Dear all,

We build automated cells for cell culture laboratories and need an automated centrifuge loading station: a swing-out centrifuge for four bottles and its own loader, together in one cabinet. Today a technician opens the cell every hour to load by hand. We expect to sell 20 stations a year. This is a premium product: safety and uptime count for more than price.

The bottles are 250 mL conical ones, 60 mm across and 162 mm high over the cap, about 0.3 kg full. We need at least 1,400 g at the bottle's tip, reached within 30 s. The loader has to bring each sample to our robot on either long side, with the bottle's centre 50 mm outside the cabinet, and to suit nests that differ in height by 80 mm. From the rotor to that place it may take 10 s.

A gantry runs overhead, so nothing may ever rise above 1,250 mm. The floor space is 1,100 by 650 mm, not counting the loader while it reaches out to the robot. The station must roll from cell to cell, stand firm once there, and weigh no more than 160 kg. Supply is 220 V single phase, 1,200 W.

If a loaded bucket comes off at full speed, it must stay inside. Nobody may be able to reach a turning rotor, and the station must obey our cell's light curtain or door switch. We will have it assessed to IEC 61010-2-020. The contents of two burst bottles must not reach the electrics.

It will be built by a small machine and sheet-metal shop. There is no budget for moulds, dies or castings.

Kind regards,
Head of Automation

## Design

**What the spin and the ceiling decide**

I start with the rotor. Bucket pivots at 112 mm radius and a bottle tip 98 mm below them put the tip at 210 mm when the buckets swing out. 1,400 g there needs 2,440 rpm. I set 2,600 rpm, which gives 0.210 × 272² / 9.81 = about 1,590 g, and a safety trip at 2,650 rpm. A bucket with adapter and full bottle is about 0.7 kg, with its centre of mass some 154 mm out. At the trip it pulls 0.7 × 277.5² × 0.154 = 8.3 kN and carries 640 J. Those two figures size the rotor and the guard.

The gantry decides how to load. The housing ends 1,101 mm above the floor, and a bucket with its bottle is 165 mm tall. Lifted out through the top, the cap would pass at 1,266 mm, before any gripper. So I load through a window in the side.

Taking only the bottle is the next option. Its tip must rise 110 mm to clear the bucket's rim, and there are 29 mm over the caps. The chamber would grow by 81 mm, with a taller and heavier guard round it, and the lift would have to rise 110 mm with the arm stretched out inside. I carry the whole bucket instead. Its slots are open below, so a 13 mm rise frees it from its pins. The loader lifts 15 mm, draws the bucket out of the fork, lowers it and leaves through a window 144 by 184 mm, with 19 mm of height shared between sill and lintel.

**The loader**

Three axes do the work: lift, turn, reach. I could lift only the gripper, but then guides, screw and motor would ride on the overhanging arm. I raise the whole pedestal through the deck, so the lift's guides and motor stay in the cabinet.

- Lift: pedestal, slide and load come to about 15 kg, or 150 N. A 0.32 N m servo on a screw of 5 mm lead gives 0.32 × 2π / 0.005 × 0.9 = 360 N. It has a brake, because a ball screw runs back. Stroke is 105 mm on two 15 mm rails.
- Turn: a 2:1 belt and a hollow 50:1 strain-wave gear. Its seals and bearings take about 0.5 N m at the input. A motor rated at 0.16 N m would bring only 0.32 there, less than the drag alone. The 0.48 N m motor leaves about 20 N m at the output, at 180°/s.
- Reach: 0.16 N m on a 5 mm lead gives about 170 N. The moving 2 kg need a few newtons, so a 50 W servo is ample. It runs at 250 mm/s.
- Grip: a stepper turns a right- and left-hand screw of 1 mm pitch, which locks itself, so a power cut drops nothing. Ledges on the bucket rest on the pads, so the 35 N only has to keep the bucket's ribs in the pads' V grooves.

The four small blocks under the carriage bear about 105 N m of pitch. The fingers hold the bucket 200 mm ahead of them. If they struck something with the lift's full 600 N, that would be 120 N m. A switch therefore gives the lift its full force only while the carriage is withdrawn. Otherwise it stays within 90 N of the weight it carries, or 18 N m.

**Rotor and drive**

The yoke is milled from 7075, and each bucket hangs on two hardened 420 pins. At the trip each pin takes 4.15 kN, 3.75 mm from its shoulder. Behind the shoulder a neck of 9.6 mm stands free for another 1 mm, and at its end it sees 4,150 × 4.75 / 87 = 227 MPa. Hardened 420 yields at some 1,300 MPa, but fatigue isn't shown: the neck's corners are drawn sharp, and the clamping screw adds tension. The corners need radii, and pins, yoke and bucket ears a fatigue sum. The buckets are 7075 too, since every gram adds to the pull.

The four loaded buckets have 4 × 0.7 × 0.154² = 0.066 kg m². Reaching 2,600 rpm in 30 s takes 0.6 N m of the motor's 2.4, and the rest is for yoke and air. The drive stands on four soft, damped mounts. I estimate its critical speeds at 330 and 940 rpm, well below the running speed.

**Keeping a bucket in**

A 4 mm stainless drum surrounds the rotor, and the window is its weak place. A door on the outside would meet the blow with its hinges and latch. I run a 6 mm S355 shutter inside the case, 17 mm deep in the grooves of two aluminium jambs tied to base and top plate. The plate is 228 mm high, less 10 mm for the lock's bolt hole, and yields at 4 × (355 × 218 × 6² / 4) / 164 = 17.0 kN. So 640 J bow it by 38 mm, and its edges still lie 8 mm in the grooves. It weighs 2.1 kg. Its stepper is held to 70 N, where ISO 14120 allows a powered guard 75 N. Motor current sets that force only roughly, so it must be measured.

A guard lock throws its bolt into the shut plate. A hard-wired safety relay reads the lock, two stop buttons, the cell's guard, a safe encoder and a speed sensor on the spindle. It takes the torque off the drives, and it frees the bolt only after 2 s of standstill.

The sill stands 6 mm above the chamber floor, which holds about 0.8 L. The air vents have 7 mm collars, and a drain leads out through the housing's display panel.

Collars alone would let spray drop through the open vents onto the motor and board, so an acetal tray hangs under each, open at the sides for the air. A vent's sleeve is 37 mm wide and 16 mm high and ends 1 mm below the floor. The flattest path through it therefore lies 1 + 14 × 16 / 37 = 7.1 mm down at the tray's outer edge, and meets the rim, which stands 7 mm down, by under 0.1 mm. Tolerances can use that up, so the rim must be raised. Of 500 mL spread evenly over the chamber, a vent would get 500 × 37² / 450² = 3.4 mL; its tray holds 60 mL.

**Making twenty a year**

A welded frame would need a jig and machining afterwards. Slotted 6063 profile needs only a saw, a drill, a counterbore and a tap, and slot nuts take everything that is added. Most of the thick plates are laser-cut from 6061 tooling plate, which is already flat, then drilled and bored. Brackets that carry bearings are milled, and so are the drip trays. Covers are folded from 1.5 to 2 mm sheet. The few nylon covers are printed, and spindle, buckets and pins are turned. Servos, gear, screws, rails, bearings, mounts, guard lock, switchgear and castors are bought.

**Leads**

Leads through a turning axis would twist at every swing. A slip ring capsule under the hollow gear passes the slide's five leads, so none of them twists. The gripper's lead goes on through a 14-link chain. Below, the pedestal's leads hang in one loop that follows the lift.

**Assembly and service**

The frame comes first, then electrics and lift, each built on its own plate and brought in from the side. Pedestal, deck, pedestal shell and slide follow. The centrifuge is built on its base and set on the deck as one unit, and the cabinet panels close last. Each ball nut has 0.5 mm of play and is tightened close to a bearing, where it has centred itself on the screw. Off its cleats, the pedestal shell slides down and bares the turn drive. After a spill the housing's top plate comes off, and the drip trays are sucked dry through the vents.

**Check against the brief**

- Four bottles, 1,400 g: met by calculation, about 1,590 g.
- Speed within 30 s: to be tested, as air drag is not measured.
- Hand-over 50 mm outside either long side: met, 60 mm.
- Nest heights over 80 mm: met, 105 mm.
- 10 s from rotor to robot: the moves add up to about 4 s at full speed; to be tested with ramps.
- 1,250 mm: met, 1,155 mm. That is the cap of a bottle carried with the lift at its top; the housing is 1,101 mm high.
- 1,100 by 650 mm: met, 965 by 563 mm over handles and sockets.
- 160 kg: I estimate 130 to 145 kg; to be weighed.
- Rolls and stands firm: met, four levelling castors for 250 kg each, with feet at least 196 mm from the middle. There 115 kg resist tipping with 221 N m; all 15 kg of the loader, 340 mm out, would bring 21 N m.
- 220 V, 1,200 W: the motors' ratings and the 24 V supply add up to 1,170 W; to be measured. These are outputs: at some 85% efficiency, all at once would draw 1,170 / 0.85 = about 1,380 W. So the controller keeps the loader still for the whole run, and the drive never drives the rotor with more than its rated torque: (750 + 120) / 0.85 = about 1,020 W.
- Thrown bucket, and IEC 61010-2-020: to be tested.
- No access to a turning rotor, and the cell's guard: provided for in hardware; to be tested.
- Two burst bottles: to be tested. The floor holds three, and the trays catch what drops through the four open air vents; they need emptying after a spill. They also slow the cooling air by perhaps a tenth, so a long run must show that the chamber stays under the 40 °C at which its thermometer stops a run.
- No moulds, dies or castings: met.
- Uptime: not shown; the lives of bearings, belts, slip ring and mounts at hourly runs have to be worked out.

The weak spots are mine. The motor can turn much faster than this rotor and guard may, so safety rests on the relay's trip, and the performance level of that whole chain must be calculated to ISO 13849-1 before release. The mist filter catches droplets and is no biological seal. The buyer has yet to be asked whether the samples need one; if so, the buckets need sealed lids, which aren't in the model. The slide's nose swings past the housing with only 4 mm to spare, and the housing stands on rubber feet, so their give must be worked out and that gap must be checked on every station.

design.py (build123d, millimetres) builds the pieces and their assembly, and ends with product, the parts list, where each made piece names the folder of its shop programs. Its other words: bodies: what moves as one, the first standing still; joins: how the copies of a body hold; joints: a tree, each at 0 in the pose drawn; stops: copies that meet at the end of a range; loops: pins that close a linkage; couples: gears, screws, belts and cables; cables: drawn only; order: each copy with the way it comes from, and how far; show: about six seconds of the product at work; yearly: how many are made in a year; spec: the ratings, loads, sizes and flows of such a product; turn: leaves its place by turning; drives: what moves each axis; tools: tool points with their payload; unit: two parts of one bought reducer or screw. Part 1 of 7:

FILE: design.py
"""Side-loading centrifuge station: a cabinet, a lift-turn-reach loader and a four-bucket centrifuge."""

from functools import cache
from math import acos, asin, atan2, ceil, cos, degrees, dist, hypot, pi, radians, sin, tan

from build123d import *


def grid(a, b, centre=(0, 0)):
    return [(centre[0] + i * a, centre[1] + k * b) for i, k in ((-1, -1), (1, -1), (1, 1), (-1, 1))]


def polar(r, angle, centre=(0, 0)):
    return centre[0] + r * cos(radians(angle)), centre[1] + r * sin(radians(angle))


def ring(r, count, start=0, centre=(0, 0)):
    return [polar(r, start + 360 * k / count, centre) for k in range(count)]


SIDES = (-1, 1)
QUARTERS = (0, 90, 180, 270)
X, Y, Z = Vector(1, 0, 0), Vector(0, 1, 0), Vector(0, 0, 1)

# ---------------------------------------------------------------- standard parts
PITCH = {2: 0.4, 2.5: 0.45, 3: 0.5, 4: 0.7, 5: 0.8, 6: 1, 8: 1.25}  # ISO metric coarse
CLEARANCE = {2: 2.4, 2.5: 2.9, 3: 3.4, 4: 4.5, 5: 5.5, 6: 6.6, 8: 9}  # ISO 273 medium
HEAD = {2: 3.8, 2.5: 4.5, 3: 5.5, 4: 7, 5: 8.5, 6: 10, 8: 13}  # ISO 4762
KEY_SIZE = {2: 1.5, 2.5: 2, 3: 2.5, 4: 3, 5: 4, 6: 5, 8: 6}
CBORE_D = {3: 6, 4: 8, 5: 10, 6: 11}
CBORE_H = {3: 3.2, 4: 4.4, 5: 5.5, 6: 6.5}
CSK = 2.24  # ISO 10642 head over thread
LEAD_IN = 0.5
TIGHT, SMALL_TIGHT = 0.01, 0.005  # a k5 journal over its bearing's bore, of 25 and of 4 to 6
BEARINGS = {"684": (4, 9, 4, 5.6), "686": (6, 13, 5, 8.2), "608": (8, 22, 7, 12.5), "6205": (25, 52, 15, 33.6)}  # bore, outside, width, inner ring
CAP_GAP = 0.4  # spot face under the cap of a ball screw's fixed bearings: its M3, at 0.6 N m, clamp the outer rings alone
NUT_FLOAT = 0.5  # a ball nut's play in its bore: it centres itself on the screw, close to a bearing, before its screws are tightened
RAIL_H = {9: 6.5, 15: 15}  # guide rails MGN9 and HGR15, by their width
RAIL_SCREW = {9: 3, 15: 4}
RAIL_SEAT = {9: 3, 15: 9.7}  # height at which a rail screw's head bears
BLOCK_W = {9: 20, 15: 34}
BLOCK_H = {9: 10, 15: 28}
BLOCK_GAP = {9: 2, 15: 4.3}
BLOCK_TAP = {9: 3, 15: 5}  # an MGN9 block takes no more than 2.5 of its screws
SHORT_BLOCK_L, SHORT_BLOCK_HOLES = 29, (5, 7.5)  # MGN9C
GUIDE_PLAY = 0.05
SERVO_SIDE, SERVO_PILOT, SERVO_PCD, SERVO_FLANGE, SERVO_SHAFT, SERVO_SHAFT_L = 40, 30, 46, 5, 8, 25  # 40 mm servo frame
SERVO_50_L, SERVO_100_L, SERVO_150_L, SERVO_PLUG = 75, 125, 95, (8, 24, -46)
BIG_SIDE, BIG_PILOT, BIG_PCD, BIG_FLANGE, BIG_SHAFT, BIG_SHAFT_L = 80, 70, 90, 8, 19, 35  # 80 mm servo frame
BIG_L, BIG_PLUG = 115, (18, 48, -46)
STEPPER_PILOT, NEMA11_SIDE, NEMA11_HOLES, NEMA11_L, NEMA17_SIDE, NEMA17_HOLES, NEMA17_L = 22, 28, 23, 45, 42, 31, 70
BELT_PITCH, BELT_W, BELT_T, PULLEY_L, PULLEY_HUB, FLAT = 2, 6, 1, 14, 5, 0.5  # GT2
PULLEY_MID = PULLEY_HUB + 4.5
PIN_D, PIN_L, PIN_IN, PIN_SLOP = 4, 12, 6, 0.8  # ISO 2338 and ISO 8752 4x12; the play of a panel on its pins
PIN_SLIP = 0.05  # a dowel's play in the piece that is set down on it
KEY_W, KEY_L, KEY_IN, KEYSEAT_W = 6, 16, 3.5, 5.97  # DIN 6885 A 6x6x16, in a P9 seat
CLINCH_HOLE, CLINCH_H, TOOTHED_T = 5.4, 2, 0.5  # self-clinching nut and toothed washer M4
CONTACT_T, WEDGE_T, WASHER_T = 1, 2.5, 0.8  # contact washer M5, wedge lock washers M8, plain washer M4
PROBE_D, PROBE_L, PROBE_GAP = 5, 30, 0.8  # proximity switch M5x0.5; its thread sets the gap
MOUNT_D, MOUNT_H, MOUNT_WAIST, MOUNT_STUD = 32, 20, 30, 7.5  # rubber mount M6
BOARD_L, BOARD_W, BOARD_T, BOARD_R, BOARD_HOLE, BOARD_LIFT = 58, 52, 1.6, 2, 3.2, 10  # stepper board
BOARD_SCREWS = grid(25, 22)
BOARD_PLUGS = {"bus": (13, 20), "motor": (13, -20), "input 1": (-11, -20), "input 2": (-11, 20), "brake": (1, -20)}

# ---------------------------------------------------------------- cabinet (from the middle of its floor)
LENGTH, WIDTH, DECK_Z, DECK_T, DECK_R = 960, 560, 627, 10, 5
LOADER_X, ROTOR_X = 230, 660
CABINET = Pos(LENGTH / 2, 0, 0)
PROFILE, SLOT_OFF, SLOT_W, SLOT_LIP, SLOT_ROOM, SLOT_DEPTH, CORE_D = 40, 10, 6, 1.8, 12, 6, 4.2  # 40 x 40 profile, slot 6
VOID_L, VOID_W, CORE_TAP = 25, 11, 18
HEAD_SEAT = (9, 6.5)  # counterbore that takes a frame screw's head past the slot's lips, onto solid metal
FRAME_L, FRAME_W, FRAME_Z, FRAME_TOP = 920, 520, 94, DECK_Z - DECK_T
FRAME_H, SHELF_Z = FRAME_TOP - FRAME_Z, FRAME_Z + PROFILE
UPRIGHT_X, UPRIGHT_Y = (FRAME_L - PROFILE) / 2, (FRAME_W - PROFILE) / 2
LONG_RAIL, CROSS_RAIL = FRAME_L - 2 * PROFILE, FRAME_W - 2 * PROFILE
OUTER_SLOT_X, OUTER_SLOT_Y, INNER_SLOT_Y = UPRIGHT_X + SLOT_OFF, UPRIGHT_Y + SLOT_OFF, UPRIGHT_Y - SLOT_OFF
LONG_SCREW_Z, CROSS_SCREW_Z = (SLOT_OFF, FRAME_H - SLOT_OFF), (PROFILE - SLOT_OFF, FRAME_H - PROFILE + SLOT_OFF)
DECK_SCREWS = [(x, s * OUTER_SLOT_Y) for s in SIDES for x in (-400, 0, 400)]
CASTER_X, CASTER_Y, CASTER_PLATE, CASTER_HOLES, CASTER_FLANGE = 405, 205, 73, 58, 5.5
WHEEL_D, WHEEL_W, WHEEL_TRAIL, CASTER_R, CASTER_BODY_Z = 50, 24, 40, 33, (14, 75)
GUSSET, GUSSET_T, GUSSET_CUT, GUSSET_SCREW = 120, 10, 36, 110  # plate between frame and caster
CASTER_H = FRAME_Z - GUSSET_T
SHEET, SHEET_R, PANEL_DEPTH, PANEL_LIP, PANEL_GAP = 1.5, 1.5, 18, 14, 1
PANEL_Z, PANEL_H = FRAME_Z - SHEET, FRAME_H + SHEET
SIDE_PANEL_L = LENGTH - 2 * (PANEL_DEPTH + PANEL_GAP)
PANEL_PIN_IN, PANEL_SCREW_IN, PANEL_TAB = 8.5, WIDTH / 2 - OUTER_SLOT_Y, 40  # hidden fixings of the panels
SIDE_FIX, END_FIX, TAB_END = 250, 100, 25
OPENING_X, OPENING_Z = (-392, 98), (128, 180)
# The side opening is the fan's inlet. A slotted guard stands behind it and a sheet closes the frame from below, so that no finger gets in (ISO 13857)
COVER_GAP, GRILLE_TOP, GRILLE_SLOT, FLOOR_SHEET = 2, 195, (50, 5), (876, 476)
GRILLE_SLOTS = [(x, z) for x in range(-390, 391, 60) for z in (156, 168, 180)]
GRILLE_SCREWS = [(s * (UPRIGHT_X - SLOT_OFF), z) for s in SIDES for z in (150, 180)]
FLOOR_SHEET_SCREWS = [(x, s * INNER_SLOT_Y) for s in SIDES for x in (-300, 0, 300)] + [(s * (UPRIGHT_X - SLOT_OFF), 0) for s in SIDES]
HANDLE_L, HANDLE_H, HANDLE_RIM, HANDLE_DEEP, HANDLE_Z = 134, 46, 7, 22, 527
END_HANDLE, REAR_HANDLE = 128, 285
FAN_AT, FAN_SIDE, FAN_T, FAN_HOLES, FAN_SLOT = (140, 340), 92, 25, 82.5, (6, 10)  # fan, inlet and host socket in the rear panel
INLET_AT, INLET_CUT, INLET_DEEP = (370, 340), (28, 48), 60  # IEC 60320 C14
PANEL_EARTH = (330, 300)
HOST_AT, HOST_CUT, HOST_DEEP = (290, 340), (16, 20), 30  # RJ45
CELL_AT = (240, 340)  # socket for the light curtain or door switch of the cell that the station works in
DECK_STOP, DECK_STOP_SEAT = (-180, 195), (32, 4)  # second stop button, behind the pedestal
SHELF_W = 490
LIFT_BASE_X, LIFT_BASE_T, SHELF_INSET = (-350, -60), 10, 20
GEAR_PLATE_X, GEAR_PLATE_T = (20, 410), 5  # electrical plate and all that stands on it
GEAR_Z = SHELF_Z + GEAR_PLATE_T
LIFT_BASE_SCREWS = [(x, s * INNER_SLOT_Y) for s in SIDES for x in (LIFT_BASE_X[0] + SHELF_INSET, LIFT_BASE_X[1] - SHELF_INSET)]
GEAR_PLATE_SCREWS = [(x, s * INNER_SLOT_Y) for s in SIDES for x in (GEAR_PLATE_X[0] + SHELF_INSET, GEAR_PLATE_X[1] - SHELF_INSET)]
DRIVE_X, DRIVE_Y, DRIVE_L, DRIVE_H, DRIVE_EAR = {"lift": 50, "turn": 100, "reach": 150, "rotor": 225}, 110, 160, 135, 86
DRIVE_SOCKETS = {"motor": -65, "encoder": -39, "auxiliary": -13, "bus": 13, "torque off": 39, "mains": 65}
RESISTOR_X, RESISTOR_H, SOCKET_H = 320, 20, 8
DIN_X, DIN_Y, DIN_L, DIN_W, DIN_H = 215, -130, 370, 35, 7.5  # EN 60715 top-hat rail
MODULES = {"Controller": (75, 90, 70), "Safety relay": (143, 45, 110), "Power supply": (187, 40, 113), "Terminal block": (228, 40, 45),
           "Contactor": (276, 45, 85), "Breaker": (370, 36, 70)}  # place along the rail, width, height
CONTACTOR_STEP, MODULE_L, MODULE_SOCKET = 48, 90, 30
GEAR_SCREWS = [(x, DRIVE_Y + s * DRIVE_EAR) for x in (*DRIVE_X.values(), RESISTOR_X) for s in SIDES]
DIN_SCREWS = [(DIN_X + s * (DIN_L / 2 - 15), DIN_Y) for s in SIDES]
EARTH_AT, DECK_EARTH = (380, 60), (280, -160)
DUCT_Y, DUCT_W, DUCT_H, DUCT_WALL = -34, 60, 60, 2
DUCT_SCREWS = [(x, DUCT_Y) for x, _ in DIN_SCREWS]

# ---------------------------------------------------------------- lift (from the turn axis, under the lift table)
LIFT_RANGE, LIFT_LEAD = (-5, 100), 5
PEDESTAL_Z, PEDESTAL_H, PEDESTAL_R, PEDESTAL_FLATS, PEDESTAL_CORNER, PEDESTAL_GAP = 785, 270, 152, 180, 4, 2.5
SHELL_LAND, SHELL_PLAY, SHELL_SKIRT, SEAM = 2, 1, 8, 0.2  # the play is all round the table and the top
TABLE_Z, TABLE_T, TOP_T = PEDESTAL_Z - PEDESTAL_H, 12, 12
LIFT, PEDESTAL = Pos(LOADER_X, 0, TABLE_Z), Pos(LOADER_X, 0, PEDESTAL_Z)
POST_D, POST_TAP = 16, 15
PEDESTAL_POSTS, PEDESTAL_POST_L = grid(79, 111), PEDESTAL_H - TABLE_T - TOP_T
CLEAT_L, CLEAT_W, CLEAT_T, CLEAT_IN, CLEAT_SLIDE, CLEAT_Y = 22, 16, 6, 13, 3, 60  # four cleats under the table slide out to meet the shell
CLEAT_SCREWS, SHELL_SCREWS = grid(PEDESTAL_FLATS / 2 - SHEET - CLEAT_IN, CLEAT_Y), [(s * CLEAT_Y, -CLEAT_T / 2) for s in SIDES]
COLUMN_X, COLUMN_T, COLUMN_W, COLUMN_TOP, COLUMN_FOOT = -2, 15, 120, -10, SHELF_Z + LIFT_BASE_T - TABLE_Z
COLUMN_BACK = COLUMN_X + COLUMN_T
COLUMN_SCREWS = [(COLUMN_X + COLUMN_T / 2, y) for y in (-36, -12, 12, 36)]
BUFFER_X, BUFFER_T = -25, LIFT_RANGE[0] - COLUMN_TOP
RIB_Y, RIB_T, RIB_L, RIB_H, RIB_TIP = 50, 10, 90, 105, 20
RIB_SCREW_Z, RIB_SCREW_X = (COLUMN_FOOT + 25, COLUMN_FOOT + 85), (COLUMN_BACK + 25, COLUMN_BACK + 70)
LIFT_RAIL_Y, LIFT_RAIL_L, LIFT_RAIL_HOLES = 40, 240, (-90, -30, 30, 90)
LIFT_RAIL_Z = COLUMN_TOP - LIFT_RAIL_L / 2
LIFT_BLOCK_L, LIFT_BLOCK_STEEL, LIFT_BLOCK_HOLES = 61, 39.4, (13, 13)
LIFT_BLOCK_Z = [COLUMN_TOP - LIFT_RANGE[1] - LIFT_BLOCK_L / 2 - k * (LIFT_BLOCK_L + 2) for k in (0, 1)]
SADDLE_X, SADDLE_T, SADDLE_H = COLUMN_X - BLOCK_H[15], 12, 236
SADDLE_SCREWS = [p for s in SIDES for z in LIFT_BLOCK_Z for p in grid(*LIFT_BLOCK_HOLES, (s * LIFT_RAIL_Y, z))]
TABLE_SCREWS = [(SADDLE_X - SADDLE_T / 2, y) for y in (-45, -15, 15, 45)]
LIFT_RAIL_SCREWS = [(s * LIFT_RAIL_Y, LIFT_RAIL_Z + z) for s in SIDES for z in LIFT_RAIL_HOLES]
TRIP = 3  # how far before a stop its switch is passed
LIFT_PROBES = [(27, z + end + s * (LIFT_BLOCK_STEEL / 2 - TRIP)) for s, z, end in zip(SIDES, LIFT_BLOCK_Z[::-1], LIFT_RANGE)]  # they see the blocks' steel bodies
LIFT_RAIL_PINS = [(LIFT_RAIL_Y + (15 + PIN_D) / 2, LIFT_RAIL_Z + s * 100) for s in SIDES]  # the master rail is pushed against them; the other follows the blocks
SADDLE_PINS = [(LIFT_RAIL_Y - (BLOCK_W[15] + PIN_D) / 2, z) for z in LIFT_BLOCK_Z]  # and its blocks against these
TABLE_PINS, LIFT_RAIL_PIN_H = [(SADDLE_X - SADDLE_T / 2, s * 30) for s in SIDES], 3.5
LIFT_AXIS, LIFT_SCREW_TOP = (46, 0), 135
LIFT_NUT_D, LIFT_NUT_L, LIFT_NUT_FLANGE = 24, 27, 8  # ball nut 1205
LIFT_NUT_SCREWS = [polar(16, a, LIFT_AXIS) for a in (-30, 30, 150, 210)]
SHROUD_D, SHROUD_BORE, SHROUD_FOOT, SHROUD_SCREWS = 29, LIFT_NUT_D + 1, (50, 33, 4), ring(20, 2, 90, LIFT_AXIS)  # a sleeve keeps all leads off the screw
SHROUD_TOP = LIFT_SCREW_TOP - LIFT_RANGE[0] + 5
BRACKET_W, BRACKET_END, BRACKET_SCREW, BRACKET_PIN = 50, 70, 8, 19
THRUST_Z, THRUST_T, CAP_T, CAP_D, CAP_SPOT = -30, 18, 4, 40, 42
LIFT_CAP_SCREWS = ring(15.5, 4, 45)
LIFT_MOTOR_Z, LIFT_MOUNT_T, LIFT_COUPLING_Z, LIFT_COUPLING = -95, 10, -82, (20, 26)
BRACKET_Z = (THRUST_Z - THRUST_T / 2, LIFT_MOTOR_Z + LIFT_MOUNT_T / 2)
BRACKET_SCREWS, BRACKET_PINS = [[(s * y, z) for z in BRACKET_Z for s in SIDES] for y in (BRACKET_SCREW, BRACKET_PIN)]
TABLE_WAY, TABLE_WAY_D, CABLE_POST = (0, -85), 36, (165, -107)
TIE_Z, BUNDLE_D = (-160, -260), 26.5

# ---------------------------------------------------------------- turn (from the middle of the pedestal's top)
TURN_RANGE, GEAR_RATIO = (-138, 138), 50  # from stop to stop; the controller keeps 3 short of them
GEAR_FLANGE_D, GEAR_FLANGE_T, GEAR_BODY_D, GEAR_PILOT, GEAR_FOOT = 90, 10, 76, 72, -58  # hollow strain-wave unit, size 20
GEAR_OUTPUT_D, GEAR_OUTPUT_Z, GEAR_BOSS_D, GEAR_BOSS_H, GEAR_INPUT_D, GEAR_BORE = 68, 4, 32, 3, 30, 21
GEAR_CASE_SCREWS, FLANGE_SCREWS = ring(42, 6), ring(22, 6, 30)
TURN_BELT_Z, TURN_MOTOR, TURN_TEETH = -73.5, (0, 84.5), (60, 30)
TURN_SPACER, TURN_MOUNT, TENSION = 75, (90, 50, 6), 4
TURN_SPACERS = [(s * 35, TURN_MOTOR[1]) for s in SIDES]
TURN_MOTOR_Z = -TOP_T - TURN_SPACER - TURN_MOUNT[2]
TUBE_D, TUBE_BORE, TUBE_L, COLLAR_D, COLLAR_T = 19, 16, 102, 31.8, 2
TUBE_FOOT = GEAR_OUTPUT_Z + GEAR_BOSS_H - TUBE_L
CAPSULE_D, CAPSULE_Z, CAPSULE_SHAFT = 40, (-73, -3), (16, -30)  # slip ring, heights from the tube's foot
CAPSULE_HUB_D, CAPSULE_HUB_Z, CAPSULE_SLIT, CAPSULE_SCREW, CAPSULE_SEAT = 32, (-2, 12), 1, (13, 6.5), 4  # its clamp hub
TETHER_AT, TETHER_SPACER, TETHER_W, TETHER_T = (0, -55), 100, 12, 0.5  # its flexible torque arm
VANE_R, VANE_HUB, VANE_T, VANE_ARC = 61, 40, 1.5, (205, 300)
FLANGE_Z, FLANGE_T, FLANGE_R, FLANGE_BORE = GEAR_OUTPUT_Z + VANE_T, 9.5, 47, 26
FLANGE_ARM, FLANGE_Y, PAD_X, PAD_Y, PAD_H = 68, (-33, 38), (38, 64), -28, 7
EYE_R, EYE_SIZE, EYE_SPARE, EYE_WAY, EYE_TIE = 87, (10, 12, 17), 25, (0, -142), (0, -113)
SPARE_EYE_HOLES = [polar(r, -90 + s * EYE_SPARE + a) for s in SIDES for r, a in ((EYE_R, -3.5), (EYE_R, 3.5), (EYE_R + 10, 0))]  # places for two more sensors
SPARE_PAD_HOLES = [(s * x, -15) for s in SIDES for x in (49, 59)]
DOG_D, DOG_R, DOG_ANGLE, DOG_H, STOP_PIN_H = 6, 54, 155, 5, 3.5  # a pin under the flange meets two in the pedestal's top
DOG_AT = polar(DOG_R, DOG_ANGLE)
TURN_STOPS = [polar(DOG_R, DOG_ANGLE + end + s * 2 * degrees(asin(DOG_D / 2 / DOG_R))) for s, end in zip(SIDES, TURN_RANGE)]
CLIP_AT, CLIP_D, CLIP_T, CLIP_W, CLIP_SCREW = (0, 32), 14, 1.5, 10, (13, 32)  # holds the leads down in the spine's arch

# ---------------------------------------------------------------- slide (from the turn axis, on top of the slide base)
REACH_RANGE, REACH_LEAD = (-140, 60), 5
SPINE_Y, SPINE_H, SPINE_NOSE, ARCH = (22, 38), 46, 25, (36, 15)
BASE_T, BASE_X, BASE_Y, BASE_SHOULDER = 8, (-92, 170), (-38, 88), 130
SLIDE_Z = PEDESTAL_Z + FLANGE_Z + FLANGE_T + PAD_H + SPINE_H + BASE_T
SLIDE = Pos(LOADER_X, 0, SLIDE_Z)
SPINE_MID = sum(SPINE_Y) / 2
SPINE_SCREWS, SPINE_PINS, SPINE_CBORE = [(s * 56, SPINE_MID) for s in SIDES], [(s * 44, SPINE_MID) for s in SIDES], 7
BASE_SCREWS = [(x, SPINE_MID) for x in (-75, 10, 125, 155)]
SPARE_BASE_HOLES = [(x, -32) for x in (-10, 100, 157)]  # for a spine on the other side
REACH_RAIL_Y, REACH_RAIL_X, REACH_RAIL_L, REACH_RAIL_HOLES = 21, 40, 260, range(-120, 121, 20)
REACH_RAIL_SCREWS = [(REACH_RAIL_X + x, s * REACH_RAIL_Y) for s in SIDES for x in REACH_RAIL_HOLES[::2]]
REACH_RAIL_PINS = [(REACH_RAIL_X + s * 100, REACH_RAIL_Y + (9 + PIN_D) / 2) for s in SIDES]  # the master rail is pushed against them
REACH_PIN_L, REACH_PIN_H = 8, 1.5
CARRIAGE_X, PLATE_SUNK, BLOCK_STEP = 80, 3.5, 30
REACH_BLOCKS = grid(BLOCK_STEP / 2, REACH_RAIL_Y, (CARRIAGE_X, 0))  # two on each rail: together they bear 105 N m of pitch
NECK_L, NECK_W, BASE_SLOT_W, NUT_BLOCK_W, NUT_BLOCK_Z = 24, 14, 16, 32, (-41, -9)
REACH_Z, REACH_MOTOR_Y, REACH_TEETH = -29, 60, 20  # ball screw and motor under the base
REACH_NUT_D, REACH_NUT_FLANGE, REACH_NUT_X = 18, 4, CARRIAGE_X - NECK_L / 2  # ball nut 0805
REACH_NUT_SCREWS = [(s * 12.5, REACH_Z) for s in SIDES]
NECK_SCREWS = [(CARRIAGE_X + s * 6, 0) for s in SIDES]
END_T, END_FOOT, BOX_X, BOX_H = 12, -52, -124, 54
END_X, END_Y = BASE_X[0] - END_T, (BASE_Y[0] + SHEET, BASE_Y[1] - SHEET)
END_SCREWS = [(END_X + END_T / 2, y) for y in (-25, 25, 80)]
BOX_SCREW = [(END_X + END_T / 2, REACH_Z)]
RETAINER, RETAINER_SPOT, RETAINER_SCREWS = (30, 18, 5), 34, [(s * 11, REACH_Z) for s in SIDES]
REACH_BELT_X = -112.5
SUPPORT_X, SUPPORT_T, SUPPORT_W, SUPPORT_FOOT = 156, 10, 30, -42
SUPPORT_SCREWS = [(SUPPORT_X + SUPPORT_T / 2, s * 9) for s in SIDES]
STRIP_X, STRIP_Y, STRIP_T = (-82, 100), (33.5, 41.5), 4
STRIP_SCREWS = [(x, sum(STRIP_Y) / 2) for x in (-60, 10, 72)]
CHAIN_Y, CHAIN_W, CHAIN_H, CHAIN_R, CHAIN_PITCH, CHAIN_WALL, CHAIN_BAR, CHAIN_PIN = 65, 46, 19, 28, 20, 4, (7, 2.5), 6
CHAIN_END_X, CHAIN_LINKS, CHAIN_Z, CHAIN_BEND, ANCHOR_L, ANCHOR_FLOOR = 46, 14, 9.8, 42, 23, 5
CHAIN_TOP = 2 * (CHAIN_Z + CHAIN_R)
ANCHOR_HOLES = [(17, s * 13) for s in SIDES]
ANCHOR_SCREWS = [(CHAIN_END_X + x, CHAIN_Y + y) for x, y in ANCHOR_HOLES]
BASE_WAY = (88, CHAIN_Y, 26, 14)  # slot through which the gripper's lead rises
PLATE_X, PLATE_W, PLATE_NOSE_W, PLATE_WING, PLATE_T, PLATE_Z = (39, 116), 74, 66, 95, 6, BLOCK_H[9]
PLATE_TOP = PLATE_Z + PLATE_T
PLATE_SCREWS = [p for centre in REACH_BLOCKS for p in grid(*SHORT_BLOCK_HOLES, centre)]
HOOD_W, HOOD_TOP, HOOD_R, HOOD_WALL, HOOD_FOOT = 60, 108, 30, 2, 4
MAST_T, MAST_TOP = 10, HOOD_TOP - HOOD_WALL
MAST_X = PLATE_X[1] - MAST_T
MAST_HEEL, MAST_FOOT_W, MAST_FOOT_TOP, MAST_ROOT = 42, 54, PLATE_TOP + MAST_T, 5  # the mast's foot lies under the hood
MAST_SCREWS, MAST_PINS = grid(22, 6, (73, 0)), [(CARRIAGE_X, s * 19) for s in SIDES]
HOOD_SCREWS, HOOD_TOP_SCREWS = grid(17, 33.7, (69, 0)), [(MAST_X + MAST_T / 2, s * 24) for s in SIDES]
CARRIAGE_BOARD = (72, 0)
ARM_T, ARM_X, ARM_END, ARM_FOOT, ARM_NOTCH = 2, (40, 98), 115, 7, 47
ARM_SCREWS = [(x, PLATE_Z + PLATE_T / 2) for x in (45, 78)]
HOOD_WAY, MAST_WAY, WAY_D = (86, 62), (-12, 62), 12

# ---------------------------------------------------------------- gripper (from the middle of its lead screw)
GRIP_RANGE, GRIP_LEAD, GRIP_X, GRIP_Z = (-3, 12), 1, 181, 67
GRIPPER = SLIDE * Pos(GRIP_X, 0, GRIP_Z)
WALL_Y, WALL_T, WALL_H, WALL_X = 38, 5, 46, (MAST_X - GRIP_X, 44)
WALL_OUT = WALL_Y + WALL_T
WALL_SCREWS = [(WALL_X[0] + MAST_T / 2, z) for z in (-14, 0, 14)]
SPACER_L, CHEEK_L, CHEEK_T = 14, 29, 2
BRIDGE_T, BRIDGE_Z = 6, (0, WALL_H / 2)
BRIDGE_SCREWS = [(WALL_X[1] - BRIDGE_T / 2, z) for z in (5, 18.5)]
TIE_AT, TIE_D = (20, 16), 8
SPARE_WALL_HOLES = [*grid(14, 18, (-25, 0)), (-36, 0)]
BOSS_D, BOSS_T, BOSS_SPIGOT, BOSS_SCREWS = 22, 4, 12, ring(8.5, 3, 0)
GRIP_MOTOR_X, GRIP_TEETH, GRIP_BELT_Y = -44, 16, 59  # motor and belt
GRIP_MOTOR_SCREWS = grid(NEMA11_HOLES / 2, NEMA11_HOLES / 2, (GRIP_MOTOR_X, 0))
GUARD_X, GUARD_H, GUARD_DEEP, GUARD_BOSS = (-62, 15), 35, 23.5, 8
GUARD_SCREWS = [(GRIP_MOTOR_X / 2, s * 11.5) for s in SIDES]
GRIP_RAIL_Z, GRIP_RAIL_L, GRIP_RAIL_HOLES = 12, 90, (-30, -10, 10, 30)
FINGER_Y, GRIP_FLOAT, GRIP_TENSION = 27, 0.2, 0.9
LINK_W, LINK_EYE, LINK_Z, LINK_T, GRIP_NUT_D = 16, 18, (-12, -2), 4, 10
LINK_X = WALL_X[1] + BLOCK_H[9]
FINGER_X, FINGER_ROOT, FINGER_H, JAW_Y, JAW_T = LINK_X + LINK_T, 5.5, 22, 42, 13  # finger tips
NOTCH_X, NOTCH_DEEP, NOTCH_ROOT, PAD_T, PAD_L = 99, 6.5, 3, 9, 30  # a square V in each pad takes a rib of the bucket
JAW_END, PAD_SCREWS = NOTCH_X + PAD_L / 2, [(NOTCH_X + s * 11, 0) for s in SIDES]
LOOK_AT, LOOK_EYE, LOOK_WAY, LOOK_WAY_D = (34, -14), (30, -10), (16, -17), 6
BUCKET_EYE = (WALL_X[1] - BRIDGE_T / 2, 0)

# ---------------------------------------------------------------- centrifuge (from the rotor axis, under its base)
HOUSING = Pos(ROTOR_X, 0, DECK_Z + MOUNT_H)
CASE, CASE_R, CASE_H, CASE_T, CASE_SEAM, CASE_GAP = 500, 32, 454, 2, 190, 0.4
BED_T, ROOF_T, ROOF_HOLE = 8, 10, 350
ROOF_Z = CASE_H - ROOF_T
LIP, LIP_L, LIP_FIX, RELIEF = 20, 360, (150, 239), 2  # folded lips of the case
LIP_HOLES = grid(*LIP_FIX) + grid(*LIP_FIX[::-1])
CASE_POSTS, FEET = grid(225, 225), grid(214, 214)
FLOOR, FLOOR_T, FLOOR_HOLE = 494, 8, 120
CASE_POST_L = (ROOF_Z - BED_T - FLOOR_T) / 2
FLOOR_Z = BED_T + CASE_POST_L
FLOOR_TOP = FLOOR_Z + FLOOR_T
WINDOW_W, WINDOW_Z = 144, (236, 420)
# The drum's rim has room in its groove for 1% of its diameter out of round; sponge strips, squeezed by a third, seal its rim and its foot
DRUM_R, DRUM_T, DRUM_PLAY, DRUM_IN, DRUM_GROOVE, DRUM_LEAD_IN, DRUM_SEAM, DRUM_TOP_SEAL = 225, 4, 2.5, 3.5, 7, 1, 45, 5
SEAL_GROOVE, SEAL_DEEP, SEAL_T, SEAL_PLAY = (218, 231), 4, 6, 0.5
RIM_GROOVE, DRUM_Z = (DRUM_R - DRUM_PLAY, DRUM_R + DRUM_T + DRUM_PLAY), (FLOOR_TOP, ROOF_Z + DRUM_IN)
SASH_X, SASH_W, SASH_TOP, SASH_R = -232.5, 158, 430, 5  # a frame brings the drum's window out to a flat face behind the shutter
WIPER_OFF, WIPER_W, WIPER_DEEP, WIPER_LIP = 3, 3, 2, (1.2, 2)  # its lip seal runs round the window, and the shutter bends it by half
GUTTER, GUTTER_DEEP, DRAIN_D, DRAIN_DROP, DRAIN_TUBE, DRAIN_PORT = (203, 215), 2, 10, 17, (8, 6), 12  # a spill is let out at the display panel
DRAIN_AT = polar(sum(GUTTER) / 2, 15)
DRAIN_OUT, DRAIN_SOCKET = (DRAIN_AT[1], FLOOR_Z - DRAIN_DROP), (6, 20)
FOOT_ANGLE, FOOT_R, FOOT_END, FOOT_W, FOOT_T = 35, 247, 260, 30, 8  # lugs, flush with the drum's foot, bolt it to the floor
DRUM_SCREWS = ring(FOOT_R, 4, FOOT_ANGLE)
# The rotor pumps its own cooling air, about 80 m3/h: in through the base past the motor, over the drip trays' rims, up through the floor, out through drum, mist filter and display panel
VENT_D, VENT_BORE, VENT_COLLAR, VENTS = 44, 37, 7, [polar(160, -45 * k) for k in range(4)]
TRAY_R, TRAY_WALL, TRAY_FLOOR, TRAY_RIM, TRAY_FOOT, TRAY_EARS, TRAY_HOLE = 31, 1.5, 2, -7, -29, (82, 10), 36  # drip trays, heights from the floor's underside
TRAY_SCREWS = [(x + s * TRAY_HOLE, y) for x, y in VENTS for s in SIDES]
TRAP_ANGLE, TRAP_X, TRAP_W, TRAP_Z, FILTER_TOP = 315, 246, 190, (388, 430), ROOF_Z - CASE_T - 0.5
DRUM_SLOTS, DRUM_SLOT, DRUM_SLOT_Z = [TRAP_ANGLE + 3.2 * k for k in range(-7, 8)], 2, (TRAP_Z[0], 414)
OUTLETS, OUTLET = [(-100, 250 + 12 * k) for k in range(10)], (130, 6)
THERMOMETER, THERMOMETER_IN = polar(190, -65), 4
STRAP = (14, 200, 2)
LID_D, LID_T, LID_SCREWS = 400, 6, ring(188, 6)
BED_WAY, BED_WAY_D, BED_EARTH, SHUTTER_BOARD = (150, -90), 44, (150, -190), (-130, 150)
BED_LEADS = {"motor": 7, "earth": 3, "stop": 4, "thermometer": 2.2, "display": 5, "shake": 4, "board": 4, "spindle": 2.2, "encoder": 5, "safe encoder": 5, "lock": 5}  # diameters
BED_PLACES, BED_COLLAR = dict(zip(BED_LEADS, [(0, 0), *ring(14, len(BED_LEADS) - 1, -90)])), 12  # the collars keep spills out of the cabinet
SCREEN_AT, SCREEN_CUT, SCREEN_DEEP, STOP_AT, STOP_D, STOP_DEEP = (60, 115), (119, 93), 32, (-130, 115), 22, 45  # display and stop button
DISH_CUT, DISH_DEEP, DISH_T = 86, 20, 2  # the stop button stands 12 proud of its dish
APRON_W, APRON_T, APRON_Z = 148, 1.5, 14
# The shutter runs inside the case, 17 deep in the grooves of two jambs that stand between base and top plate
SHUTTER_RANGE, SHUTTER_LEAD, SHUTTER_W, SHUTTER_T, SHUTTER_X = (0, 196), 8, 198, 6, -234
JAMB_X, JAMB_Y, JAMB_L, JAMB_PLAY, JAMB_TAP = (-247.5, -217.5), (82, 122), ROOF_Z - BED_T - 0.5, 0.5, 20
LINER_T, SHUTTER_PLAY, SHUTTER_BEVEL = 1.6, 0.4, 2.5
GROOVE_X = (SHUTTER_X - SHUTTER_T - SHUTTER_PLAY - LINER_T, SHUTTER_X + SHUTTER_PLAY + LINER_T)
GROOVE_Y = SHUTTER_W / 2 + SHUTTER_PLAY + LINER_T
JAMB_HOLES = [(-225, y) for y in (92, 112)]
JAMB_SCREWS = [(x, s * y) for s in SIDES for x, y in JAMB_HOLES]
PEG_D, PEG_H, PEG_SHANK, PEG_PLAY = 10, 6, 16, 0.5
LUG_T, LUG_W, CARRIER_Y, CARRIER_ARM = 9, 26, (32, 76), (-215.5, -203.5)
CARRIER_Z = FLOOR_Z - SHUTTER_RANGE[1] - LUG_T
SHUTTER_SCREWS = [(sum(CARRIER_Y) / 2 + s * 12, CARRIER_Z + LUG_T / 2) for s in SIDES]
GATE_X, GATE_T, GATE_Y = SHUTTER_X + 10, 12, (-45, 25)
GATE_SCREWS = [(GATE_X + GATE_T / 2, y) for y in (-35, 17)]
GATE_PROBES = [(3, BED_T + z) for z in (2 * TRIP, SHUTTER_RANGE[1] - TRIP)]  # the plate's lower edge covers the first when open, and uncovers the second when shut
LOCK_AT, LOCK_SIZE, BOLT_D, BOLT_OUT, BOLT_RANGE = (-25, 213), (58, 30, 40), 6, 20, (0, 9)  # guard lock; its bolt enters the shut plate itself
BOLT_HOLE, BOLT_TAPER = 10, (3.5, 2)  # the shutter hangs up to 0.7 askew on its nut; the bolt has 1.9 of room
LOCK_HOLES, LOCK_TAP, LOCK_TOP = [(-28, s * 9) for s in SIDES], 10, 8
LOCK_SCREWS = [(LOCK_AT[0] + y, LOCK_AT[1] + z) for z, y in LOCK_HOLES]
GATE_AXIS, GATE_NUT_D, GATE_NUT_FLANGE, GATE_WAY = (-215, 150), 10.2, (22, 3.5), (-165, 195)
GATE_NUT_SCREWS = ring(8, 2, 90, GATE_AXIS)
GATE_MOTOR_SCREWS = grid(NEMA17_HOLES / 2, NEMA17_HOLES / 2, GATE_AXIS)
# On its four soft mounts the rotor drive whirls at about 330 and 940 rpm, which a run passes in seconds; at 2,600 rpm it is isolated
ISOLATOR_D, ISOLATOR_H, ISOLATOR_WAIST = 30, 30, 18
STAND_D, STAND_L, STANDS = 20, 93, ring(85, 4, 45)  # rotor drive
CRADLE_Z, CRADLE_T, CRADLE_R, CRADLE_ARM = BED_T + STAND_L + ISOLATOR_H, 12, 66, 40
TOWER_Z, TOWER_H, TOWER_D, TOWER_FLANGE, TOWER_SPIGOT, TOWER_BORE = CRADLE_Z + CRADLE_T, 167, 76, (110, 10), 4, 48
TOWER_SCREWS, TOWER_CAP_SCREWS, SHAKE_AT = ring(47, 4, 15), ring(32, 4, 45), polar(68, 45)
LOWER_Z, UPPER_Z, SPRING_T, SPRING_BORE, SPRING_PLAY, TOWER_CAP_T, TOWER_CAP_IN = 210, 293, 2, 46, 0.4, 6, 2
SPINDLE_Z, SPINDLE_WAIST, SPINDLE_NOSE, SPINDLE_THREAD, SPINDLE_TAP = 172, 31, 20, (199, 207), 22
COUPLING_Z, COUPLING, COUPLING_SCREW_Z = 146, (45, 50), (160, 184)
SPINDLE_NUT_D, SPINDLE_NUT_FLATS, SPEED_Z, SPEED_ANGLE = 38, 34, 203.5, -70  # a sensor counts the lock nut's two flats; each clears it for 1.3 ms at full speed
SLEEVE_D, SLIP = 33, 0.03
BOOT_R, BOOT_T, BOOT_H, BOOT_RING, BOOT_SCREWS = 80, 2, 28, 64, ring(72, 6)
BAND_W, BAND_T, BAND_BITE, BOOT_BITE = 5, 0.6, 0.3, 0.4
YOKE_Z, YOKE_T, HUB_R, ARM_HALF, FORK_IN, FORK_OUT, FORK_END, FORK_WEB, FORK_LAND = 333, 24, 39, 17, 43, 62, 126, 78, 102
YOKE_TOP, PIVOT_Z, PIVOT_R = YOKE_Z + YOKE_T, YOKE_Z + YOKE_T / 2, 112
PIVOT_D, PIVOT_IN, SHANK_D, SHANK_TAP, PIVOT_WASHER = 12, 36.5, 10, 10, 1.2  # shouldered pins, slid in from inside the fork
SLEEVE_Z, SPINDLE_TOP, KEY_Z = UPPER_Z + BEARINGS["6205"][2], YOKE_TOP - 3, (184, 343)
DISC_D, DISC_T, DISC_IN, DISC_SCREWS = 44, 3, 2, ring(17, 4)
BUCKET_D, BUCKET_BORE, BUCKET_Z, BUCKET_FLOOR, BUCKET_BEVEL = 70, 62, (-101, 12), 2.5, 8  # heights from the pivot
HOOK_W, HOOK_X, HOOK_Z, HOOK_SLOT, HOOK_FLARE, UNHOOK = 30, (35.5, 42), -7, PIVOT_D + 0.2, 3, 15
LEDGE_Z, VEE_Y, VEE_TIP, VEE_ROOT = (-40, -36), 42, 4, 8.5  # two ledges rest on the finger pads, and the V ribs under them centre and clock the bucket
BOTTLE_D, BOTTLE_Z, BOTTLE_TIP, BOTTLE_NECK, BOTTLE_WALL = 60, (-98, -63, 19, 33, 62), 5, 30, 1.2  # 250 mL conical bottle, 60 x 162 over its cap
LID_CAP_D, LID_CAP_Z = 36, (39, 64)
SEAT_TOP, SEAT_HOLE, SEAT_PLAY = -65, 12, 0.2
BUCKET_REACH = ROTOR_X - PIVOT_R - LOADER_X - GRIP_X - NOTCH_X
REACH_PROBE, WITHDRAWN_AT = (CARRIAGE_X + BUCKET_REACH + NECK_L / 2 - TRIP, REACH_Z), (-66, -23)  # the nut block covers them at the two ends of the working stroke


# ---------------------------------------------------------------- features
# Cut edges that a hand meets are broken 0.2 to 0.5: plates by a chamfer pass, small pieces in the tumbler, thin panels by brushing the blank
def facing(points, out):
    return [Plane(p, z_dir=out).location for p in points]


def top(points, z):
    """Places on a face that looks up; under, east, west, north and south are its like."""
    return facing([(x, y, z) for x, y in points], Z)


def under(points, z):
    return facing([(x, y, z) for x, y in points], -Z)


def east(points, x):
    return facing([(x, y, z) for y, z in points], X)


def west(points, x):
    return facing([(x, y, z) for y, z in points], -X)


def north(points, y):
    return facing([(x, y, z) for x, z in points], Y)


def south(points, y):
    return facing([(x, y, z) for x, z in points], -Y)


def flanks(points, y):
    return south(points, -y) + north(points, y)


def moved(points, by):
    return [(a + by[0], b + by[1]) for a, b in points]


def at(datum, places):
    return [datum * p for p in places]


def frame_at(origin, x_dir, z_dir):
    return Plane(origin, x_dir, z_dir).location


def span(a0, a1, b0, b1, r=0, mode=Mode.ADD):
    """A rectangle of the open sketch, from edge to edge."""
    with Locations(((a0 + a1) / 2, (b0 + b1) / 2)):
        if r:
            RectangleRounded(abs(a1 - a0), abs(b1 - b0), r, mode=mode)
        else:
            Rectangle(abs(a1 - a0), abs(b1 - b0), mode=mode)


def block(x0, x1, y0, y1, z0, z1, mode=Mode.ADD):
    with Locations(((x0 + x1) / 2, (y0 + y1) / 2, (z0 + z1) / 2)):
        Box(abs(x1 - x0), abs(y1 - y0), abs(z1 - z0), mode=mode)


def rod(d, z0, z1, mode=Mode.ADD):
    with Locations((0, 0, (z0 + z1) / 2)):
        Cylinder(d / 2, abs(z1 - z0), mode=mode)


def turned(profile, mode=Mode.ADD):
    """A profile of (radius, z) revolved about z."""
    with BuildSketch(Plane.XZ) as half:
        Polygon(*profile, align=None)
    revolve(half.sketch, Axis.Z, mode=mode)


def drill(places, d, depth):
    with Locations(*places):
        Cylinder(d / 2, depth, align=(Align.CENTER, Align.CENTER, Align.MAX), mode=Mode.SUBTRACT)


def clear(places, m, depth):
    drill(places, CLEARANCE[m], depth)


def tap_blind(places, m, depth):
    drill(places, m, depth)
    drill(places, round(m - PITCH[m], 2), depth + 3 * PITCH[m])


def cone(places, d, mouth):
    with Locations(*places):
        Cone(d / 2, mouth / 2, (mouth - d) / 2, align=(Align.CENTER, Align.CENTER, Align.MAX), mode=Mode.SUBTRACT)


def counterbore(places, m, depth, sunk=None):
    clear(places, m, depth)
    drill(places, CBORE_D[m], sunk or CBORE_H[m])


def countersink(places, m, depth):
    clear(places, m, depth)
    cone(places, CLEARANCE[m], CSK * m)


def seat(places, d, depth):
    """A fitting bore with its lead-in."""
    drill(places, d, depth)
    cone(places, d, d + 2 * LEAD_IN)


def fold(root, out, up, width, height, t, r):
    """A square bend and its leg. root: the middle of the line where the bend leaves the sheet's outer face."""
    with BuildSketch(Plane(Vector(root) - out.cross(up) * (width / 2), out, out.cross(up))) as section:
        with Locations((0, r + t)):
            Circle(r + t)
            Circle(r, mode=Mode.SUBTRACT)
        span(0, r + t, 0, r + t, mode=Mode.INTERSECT)
        span(r, r + t, r + t, height)
    extrude(section.sketch, width, dir=out.cross(up))


def corners(sketch, keep):
    return [v for v in sketch.vertices() if keep(v.X, v.Y)]


# ---------------------------------------------------------------- cabinet pieces
def slot_outline(off):
    """One T slot in the face y = PROFILE / 2."""
    face, neck, room = PROFILE / 2, SLOT_W / 2, SLOT_ROOM / 2
    half = [(neck, face), (neck, face - SLOT_LIP), (room, face - SLOT_LIP), (room, face - SLOT_LIP - 1), (room - (SLOT_DEPTH - SLOT_LIP - 1), face - SLOT_DEPTH)]
    return [(off - x, y) for x, y in half] + [(off + x, y) for x, y in half[::-1]]


@cache
def profile_section():
    with BuildSketch() as section:
        RectangleRounded(PROFILE, PROFILE, 1)
        for s in SIDES:
            with PolarLocations(0, 4):
                Polygon(*slot_outline(s * SLOT_OFF), align=None, mode=Mode.SUBTRACT)
        with Locations(*grid(SLOT_OFF, SLOT_OFF)):
            Circle(CORE_D / 2, mode=Mode.SUBTRACT)
        with PolarLocations(0, 2, 0, 180):
            Rectangle(VOID_L, VOID_W, mode=Mode.SUBTRACT)
    return section.sketch


UPRIGHT_HOLES = [place for face, heights in ((east, LONG_SCREW_Z), (north, CROSS_SCREW_Z)) for place in face([(s * SLOT_OFF, z) for s in SIDES for z in heights], PROFILE / 2)]


def make_upright():
    with BuildPart() as p:
        extrude(profile_section(), FRAME_H)
        clear(UPRIGHT_HOLES, 5, PROFILE)
        drill(UPRIGHT_HOLES, *HEAD_SEAT)
    return p.part


TAPPED_CORES = [(s * SLOT_OFF, -SLOT_OFF) for s in SIDES]


def frame_rail(length):
    with BuildPart() as p:
        extrude(profile_section(), length)
        drill(top(TAPPED_CORES, length) + under(TAPPED_CORES, 0), 5, CORE_TAP)
    return p.part


def make_long_rail():
    return frame_rail(LONG_RAIL)


def make_cross_rail():
    return frame_rail(CROSS_RAIL)


GUSSET_CORNER = (FRAME_L / 2 - CASTER_X, FRAME_W / 2 - CASTER_Y)
GUSSET_HOLES = [(GUSSET_CORNER[0] - GUSSET_SCREW, OUTER_SLOT_Y - CASTER_Y), (OUTER_SLOT_X - CASTER_X, GUSSET_CORNER[1] - GUSSET_SCREW)]
CASTER_SCREWS = grid(CASTER_HOLES / 2, CASTER_HOLES / 2)


def make_caster_plate():
    x, y = GUSSET_CORNER
    with BuildPart() as p:
        with BuildSketch() as plan:
            span(x - GUSSET, x, y - GUSSET, y)
            chamfer(corners(plan, lambda a, b: a < 0 and b < 0), GUSSET_CUT)
            fillet(plan.vertices(), 3)
        extrude(amount=GUSSET_T)
        drill(top(CASTER_SCREWS, GUSSET_T), 6, GUSSET_T)
        clear(top(GUSSET_HOLES, GUSSET_T), 5, GUSSET_T)
    return p.part


def pedestal_plan(grow):
    """The pedestal's outline, a circle with two flats, grown or shrunk."""
    with BuildSketch() as plan:
        Circle(PEDESTAL_R + grow)
        Rectangle(PEDESTAL_FLATS + 2 * grow, 3 * PEDESTAL_R, mode=Mode.INTERSECT)
        fillet(plan.vertices(), PEDESTAL_CORNER + max(grow, 0))
    return plan.sketch


PANEL_PINS = grid(SIDE_FIX, WIDTH / 2 - PANEL_PIN_IN) + grid(LENGTH / 2 - PANEL_PIN_IN, END_FIX)

ROTOR_ON_DECK, LOADER_ON_DECK = (ROTOR_X - LENGTH / 2, 0), (LOADER_X - LENGTH / 2, 0)


def make_deck():
    opening = pedestal_plan(PEDESTAL_GAP)
    with BuildPart() as p:
        with BuildSketch():
            RectangleRounded(LENGTH, WIDTH, DECK_R)
            with Locations(LOADER_ON_DECK):
                add(opening, mode=Mode.SUBTRACT)
        extrude(amount=DECK_T)
        counterbore(top(DECK_SCREWS, DECK_T), 5, DECK_T)
        clear(top(moved(FEET, ROTOR_ON_DECK), DECK_T), 6, DECK_T)
        drill(top(moved([BED_WAY], ROTOR_ON_DECK), DECK_T), BED_WAY_D, DECK_T)  # cable way
        drill(top([DECK_STOP], DECK_T), STOP_D + 0.4, DECK_T)  # IEC 60947-5-1, 22 mm
        drill(under([DECK_STOP], 0), *DECK_STOP_SEAT)
        drill(under(PANEL_PINS, 0), PIN_D, PIN_IN)
        tap_blind(under([DECK_EARTH], 0), 4, 5.5)  # earth stud
    return p.part


def panel_tray(width, fix):
    """A folded tray with its face on y = 0: two pins hold its top, two screws the tab under the frame."""
    edge = SHEET + SHEET_R
    block(edge - width / 2, width / 2 - edge, 0, SHEET, edge, PANEL_H - edge)
    for s in SIDES:
        fold((s * (width / 2 - edge), 0, PANEL_H / 2), s * X, Y, PANEL_H - 2 * edge - 2, PANEL_DEPTH, SHEET, SHEET_R)
        fold((0, 0, PANEL_H / 2 + s * (PANEL_H / 2 - edge)), s * Z, Y, width - 2 * edge - 2, PANEL_LIP, SHEET, SHEET_R)
    block(-fix - TAB_END, fix + TAB_END, PANEL_LIP, PANEL_TAB, 0, SHEET)
    clear(under([(s * fix, PANEL_SCREW_IN) for s in SIDES], 0), 5, SHEET)
    drill(top([(s * fix, PANEL_PIN_IN) for s in SIDES], PANEL_H), PIN_D + PIN_SLOP, SHEET)


HANDLE_CUT = (HANDLE_L - 2 * HANDLE_RIM, HANDLE_H - 2 * HANDLE_RIM)
PANEL_FACE = Plane((0, 0, -PANEL_Z), X, -Y)  # sketches on a panel, with heights from the floor


def make_end_panel():
    with BuildPart() as p:
        panel_tray(WIDTH, END_FIX)
        with BuildSketch(PANEL_FACE):
            with Locations(*[(s * END_HANDLE, HANDLE_Z) for s in SIDES]):
                SlotOverall(*HANDLE_CUT)
        extrude(amount=-SHEET, mode=Mode.SUBTRACT)
    return p.part


def make_side_panel():
    with BuildPart() as p:
        panel_tray(SIDE_PANEL_L, SIDE_FIX)
        with BuildSketch(PANEL_FACE):
            span(*OPENING_X, *OPENING_Z, r=1)
        extrude(amount=-SHEET, mode=Mode.SUBTRACT)
    return p.part


GRILLE_Y = PROFILE - FRAME_W / 2


def make_inlet_guard():
    """Its wall lies on the inner faces of two uprights and steps over the two plates; its roof and both ends reach out to the side panel."""
    edge, front, back = SHEET + SHEET_R, SHEET + COVER_GAP - WIDTH / 2, GRILLE_Y - SHEET_R - 1
    root, roof_l = GRILLE_TOP - edge, LONG_RAIL - 2 * (COVER_GAP + edge)
    with BuildPart() as p:
        with BuildSketch(Plane.XZ.offset(-GRILLE_Y)):
            span(-UPRIGHT_X, UPRIGHT_X, SHELF_Z + COVER_GAP, root - COVER_GAP)
            span(-roof_l / 2, roof_l / 2, SHELF_Z + COVER_GAP, root)
            for (x0, x1), t in ((LIFT_BASE_X, LIFT_BASE_T), (GEAR_PLATE_X, GEAR_PLATE_T)):
                span(x0 - COVER_GAP, x1 + COVER_GAP, SHELF_Z, SHELF_Z + t + COVER_GAP, mode=Mode.SUBTRACT)
            with Locations(*GRILLE_SLOTS):
                SlotOverall(*GRILLE_SLOT, mode=Mode.SUBTRACT)
        extrude(amount=-SHEET)
        fold((0, GRILLE_Y + SHEET, root), Z, -Y, roof_l, GRILLE_Y + SHEET - front, SHEET, SHEET_R)
        for s in SIDES:
            fold((s * roof_l / 2, (front + back) / 2, GRILLE_TOP), s * X, -Z, back - front, GRILLE_TOP - FRAME_Z - COVER_GAP, SHEET, SHEET_R)
        block(-UPRIGHT_X, UPRIGHT_X, -FRAME_W / 2 - COVER_GAP, GRILLE_Y, FRAME_Z, SHELF_Z + COVER_GAP, Mode.SUBTRACT)  # the ends step over the rail
        clear(north(GRILLE_SCREWS, GRILLE_Y + SHEET), 5, SHEET)
    return p.part


def make_floor_sheet():
    """Lies under the frame, between the caster plates and the panels' tabs."""
    x, y = [side / 2 - GUSSET - COVER_GAP for side in (FRAME_L, FRAME_W)]
    with BuildPart() as p:
        with BuildSketch() as plan:
            Rectangle(FLOOR_SHEET[0], 2 * y)
            Rectangle(2 * x, FLOOR_SHEET[1])
            chamfer(corners(plan, lambda a, b: dist((abs(a), abs(b)), (x, y)) < 1), GUSSET_CUT)
            fillet(plan.vertices(), 3)
        extrude(amount=SHEET)
        clear(top(FLOOR_SHEET_SCREWS, SHEET), 5, SHEET)
    return p.part


FAN_SCREWS = grid(FAN_HOLES / 2, FAN_HOLES / 2, FAN_AT)


def make_rear_panel():
    slot_w, slot_step = FAN_SLOT
    with BuildPart() as p:
        panel_tray(SIDE_PANEL_L, SIDE_FIX)
        with BuildSketch(PANEL_FACE):
            with Locations(*[(s * REAR_HANDLE, HANDLE_Z) for s in SIDES]):
                SlotOverall(*HANDLE_CUT)
            for k in range(-3, 4):
                with Locations((-FAN_AT[0], FAN_AT[1] + k * slot_step)):
                    SlotOverall(2 * round((FAN_SIDE / 2 - 3) * cos(radians(15 * k))), slot_w)
            with Locations(*[(-x, z) for x, z in FAN_SCREWS]):
                Circle(CLEARANCE[4] / 2)
            with Locations((-PANEL_EARTH[0], PANEL_EARTH[1])):
                Circle(CLINCH_HOLE / 2)
            for (x, z), cut in ((INLET_AT, INLET_CUT), (HOST_AT, HOST_CUT), (CELL_AT, HOST_CUT)):
                with Locations((-x, z)):
                    Rectangle(*cut)
        extrude(amount=-SHEET, mode=Mode.SUBTRACT)
    return p.part


RIB_SCREWS = [(x, s * RIB_Y) for s in SIDES for x in RIB_SCREW_X]


def make_lift_base():
    with BuildPart() as p:
        with BuildSketch():
            span(*[x - LOADER_ON_DECK[0] for x in LIFT_BASE_X], -SHELF_W / 2, SHELF_W / 2, r=3)
        extrude(amount=LIFT_BASE_T)
        counterbore(top(moved(LIFT_BASE_SCREWS, (-LOADER_ON_DECK[0], 0)), LIFT_BASE_T), 5, LIFT_BASE_T)
        clear(top(COLUMN_SCREWS + [CABLE_POST], LIFT_BASE_T), 6, LIFT_BASE_T)
        clear(top(RIB_SCREWS, LIFT_BASE_T), 5, LIFT_BASE_T)
    return p.part


def make_electrical_plate():
    with BuildPart() as p:
        with BuildSketch():
            span(*GEAR_PLATE_X, -SHELF_W / 2, SHELF_W / 2, r=3)
        extrude(amount=GEAR_PLATE_T)
        clear(top(GEAR_PLATE_SCREWS, GEAR_PLATE_T), 5, GEAR_PLATE_T)
        drill(top(GEAR_SCREWS + DIN_SCREWS + DUCT_SCREWS + [EARTH_AT], GEAR_PLATE_T), 4, GEAR_PLATE_T)
    return p.part


# ---------------------------------------------------------------- lift pieces
COLUMN_RIB_SCREWS = [(s * RIB_Y, z) for s in SIDES for z in RIB_SCREW_Z]
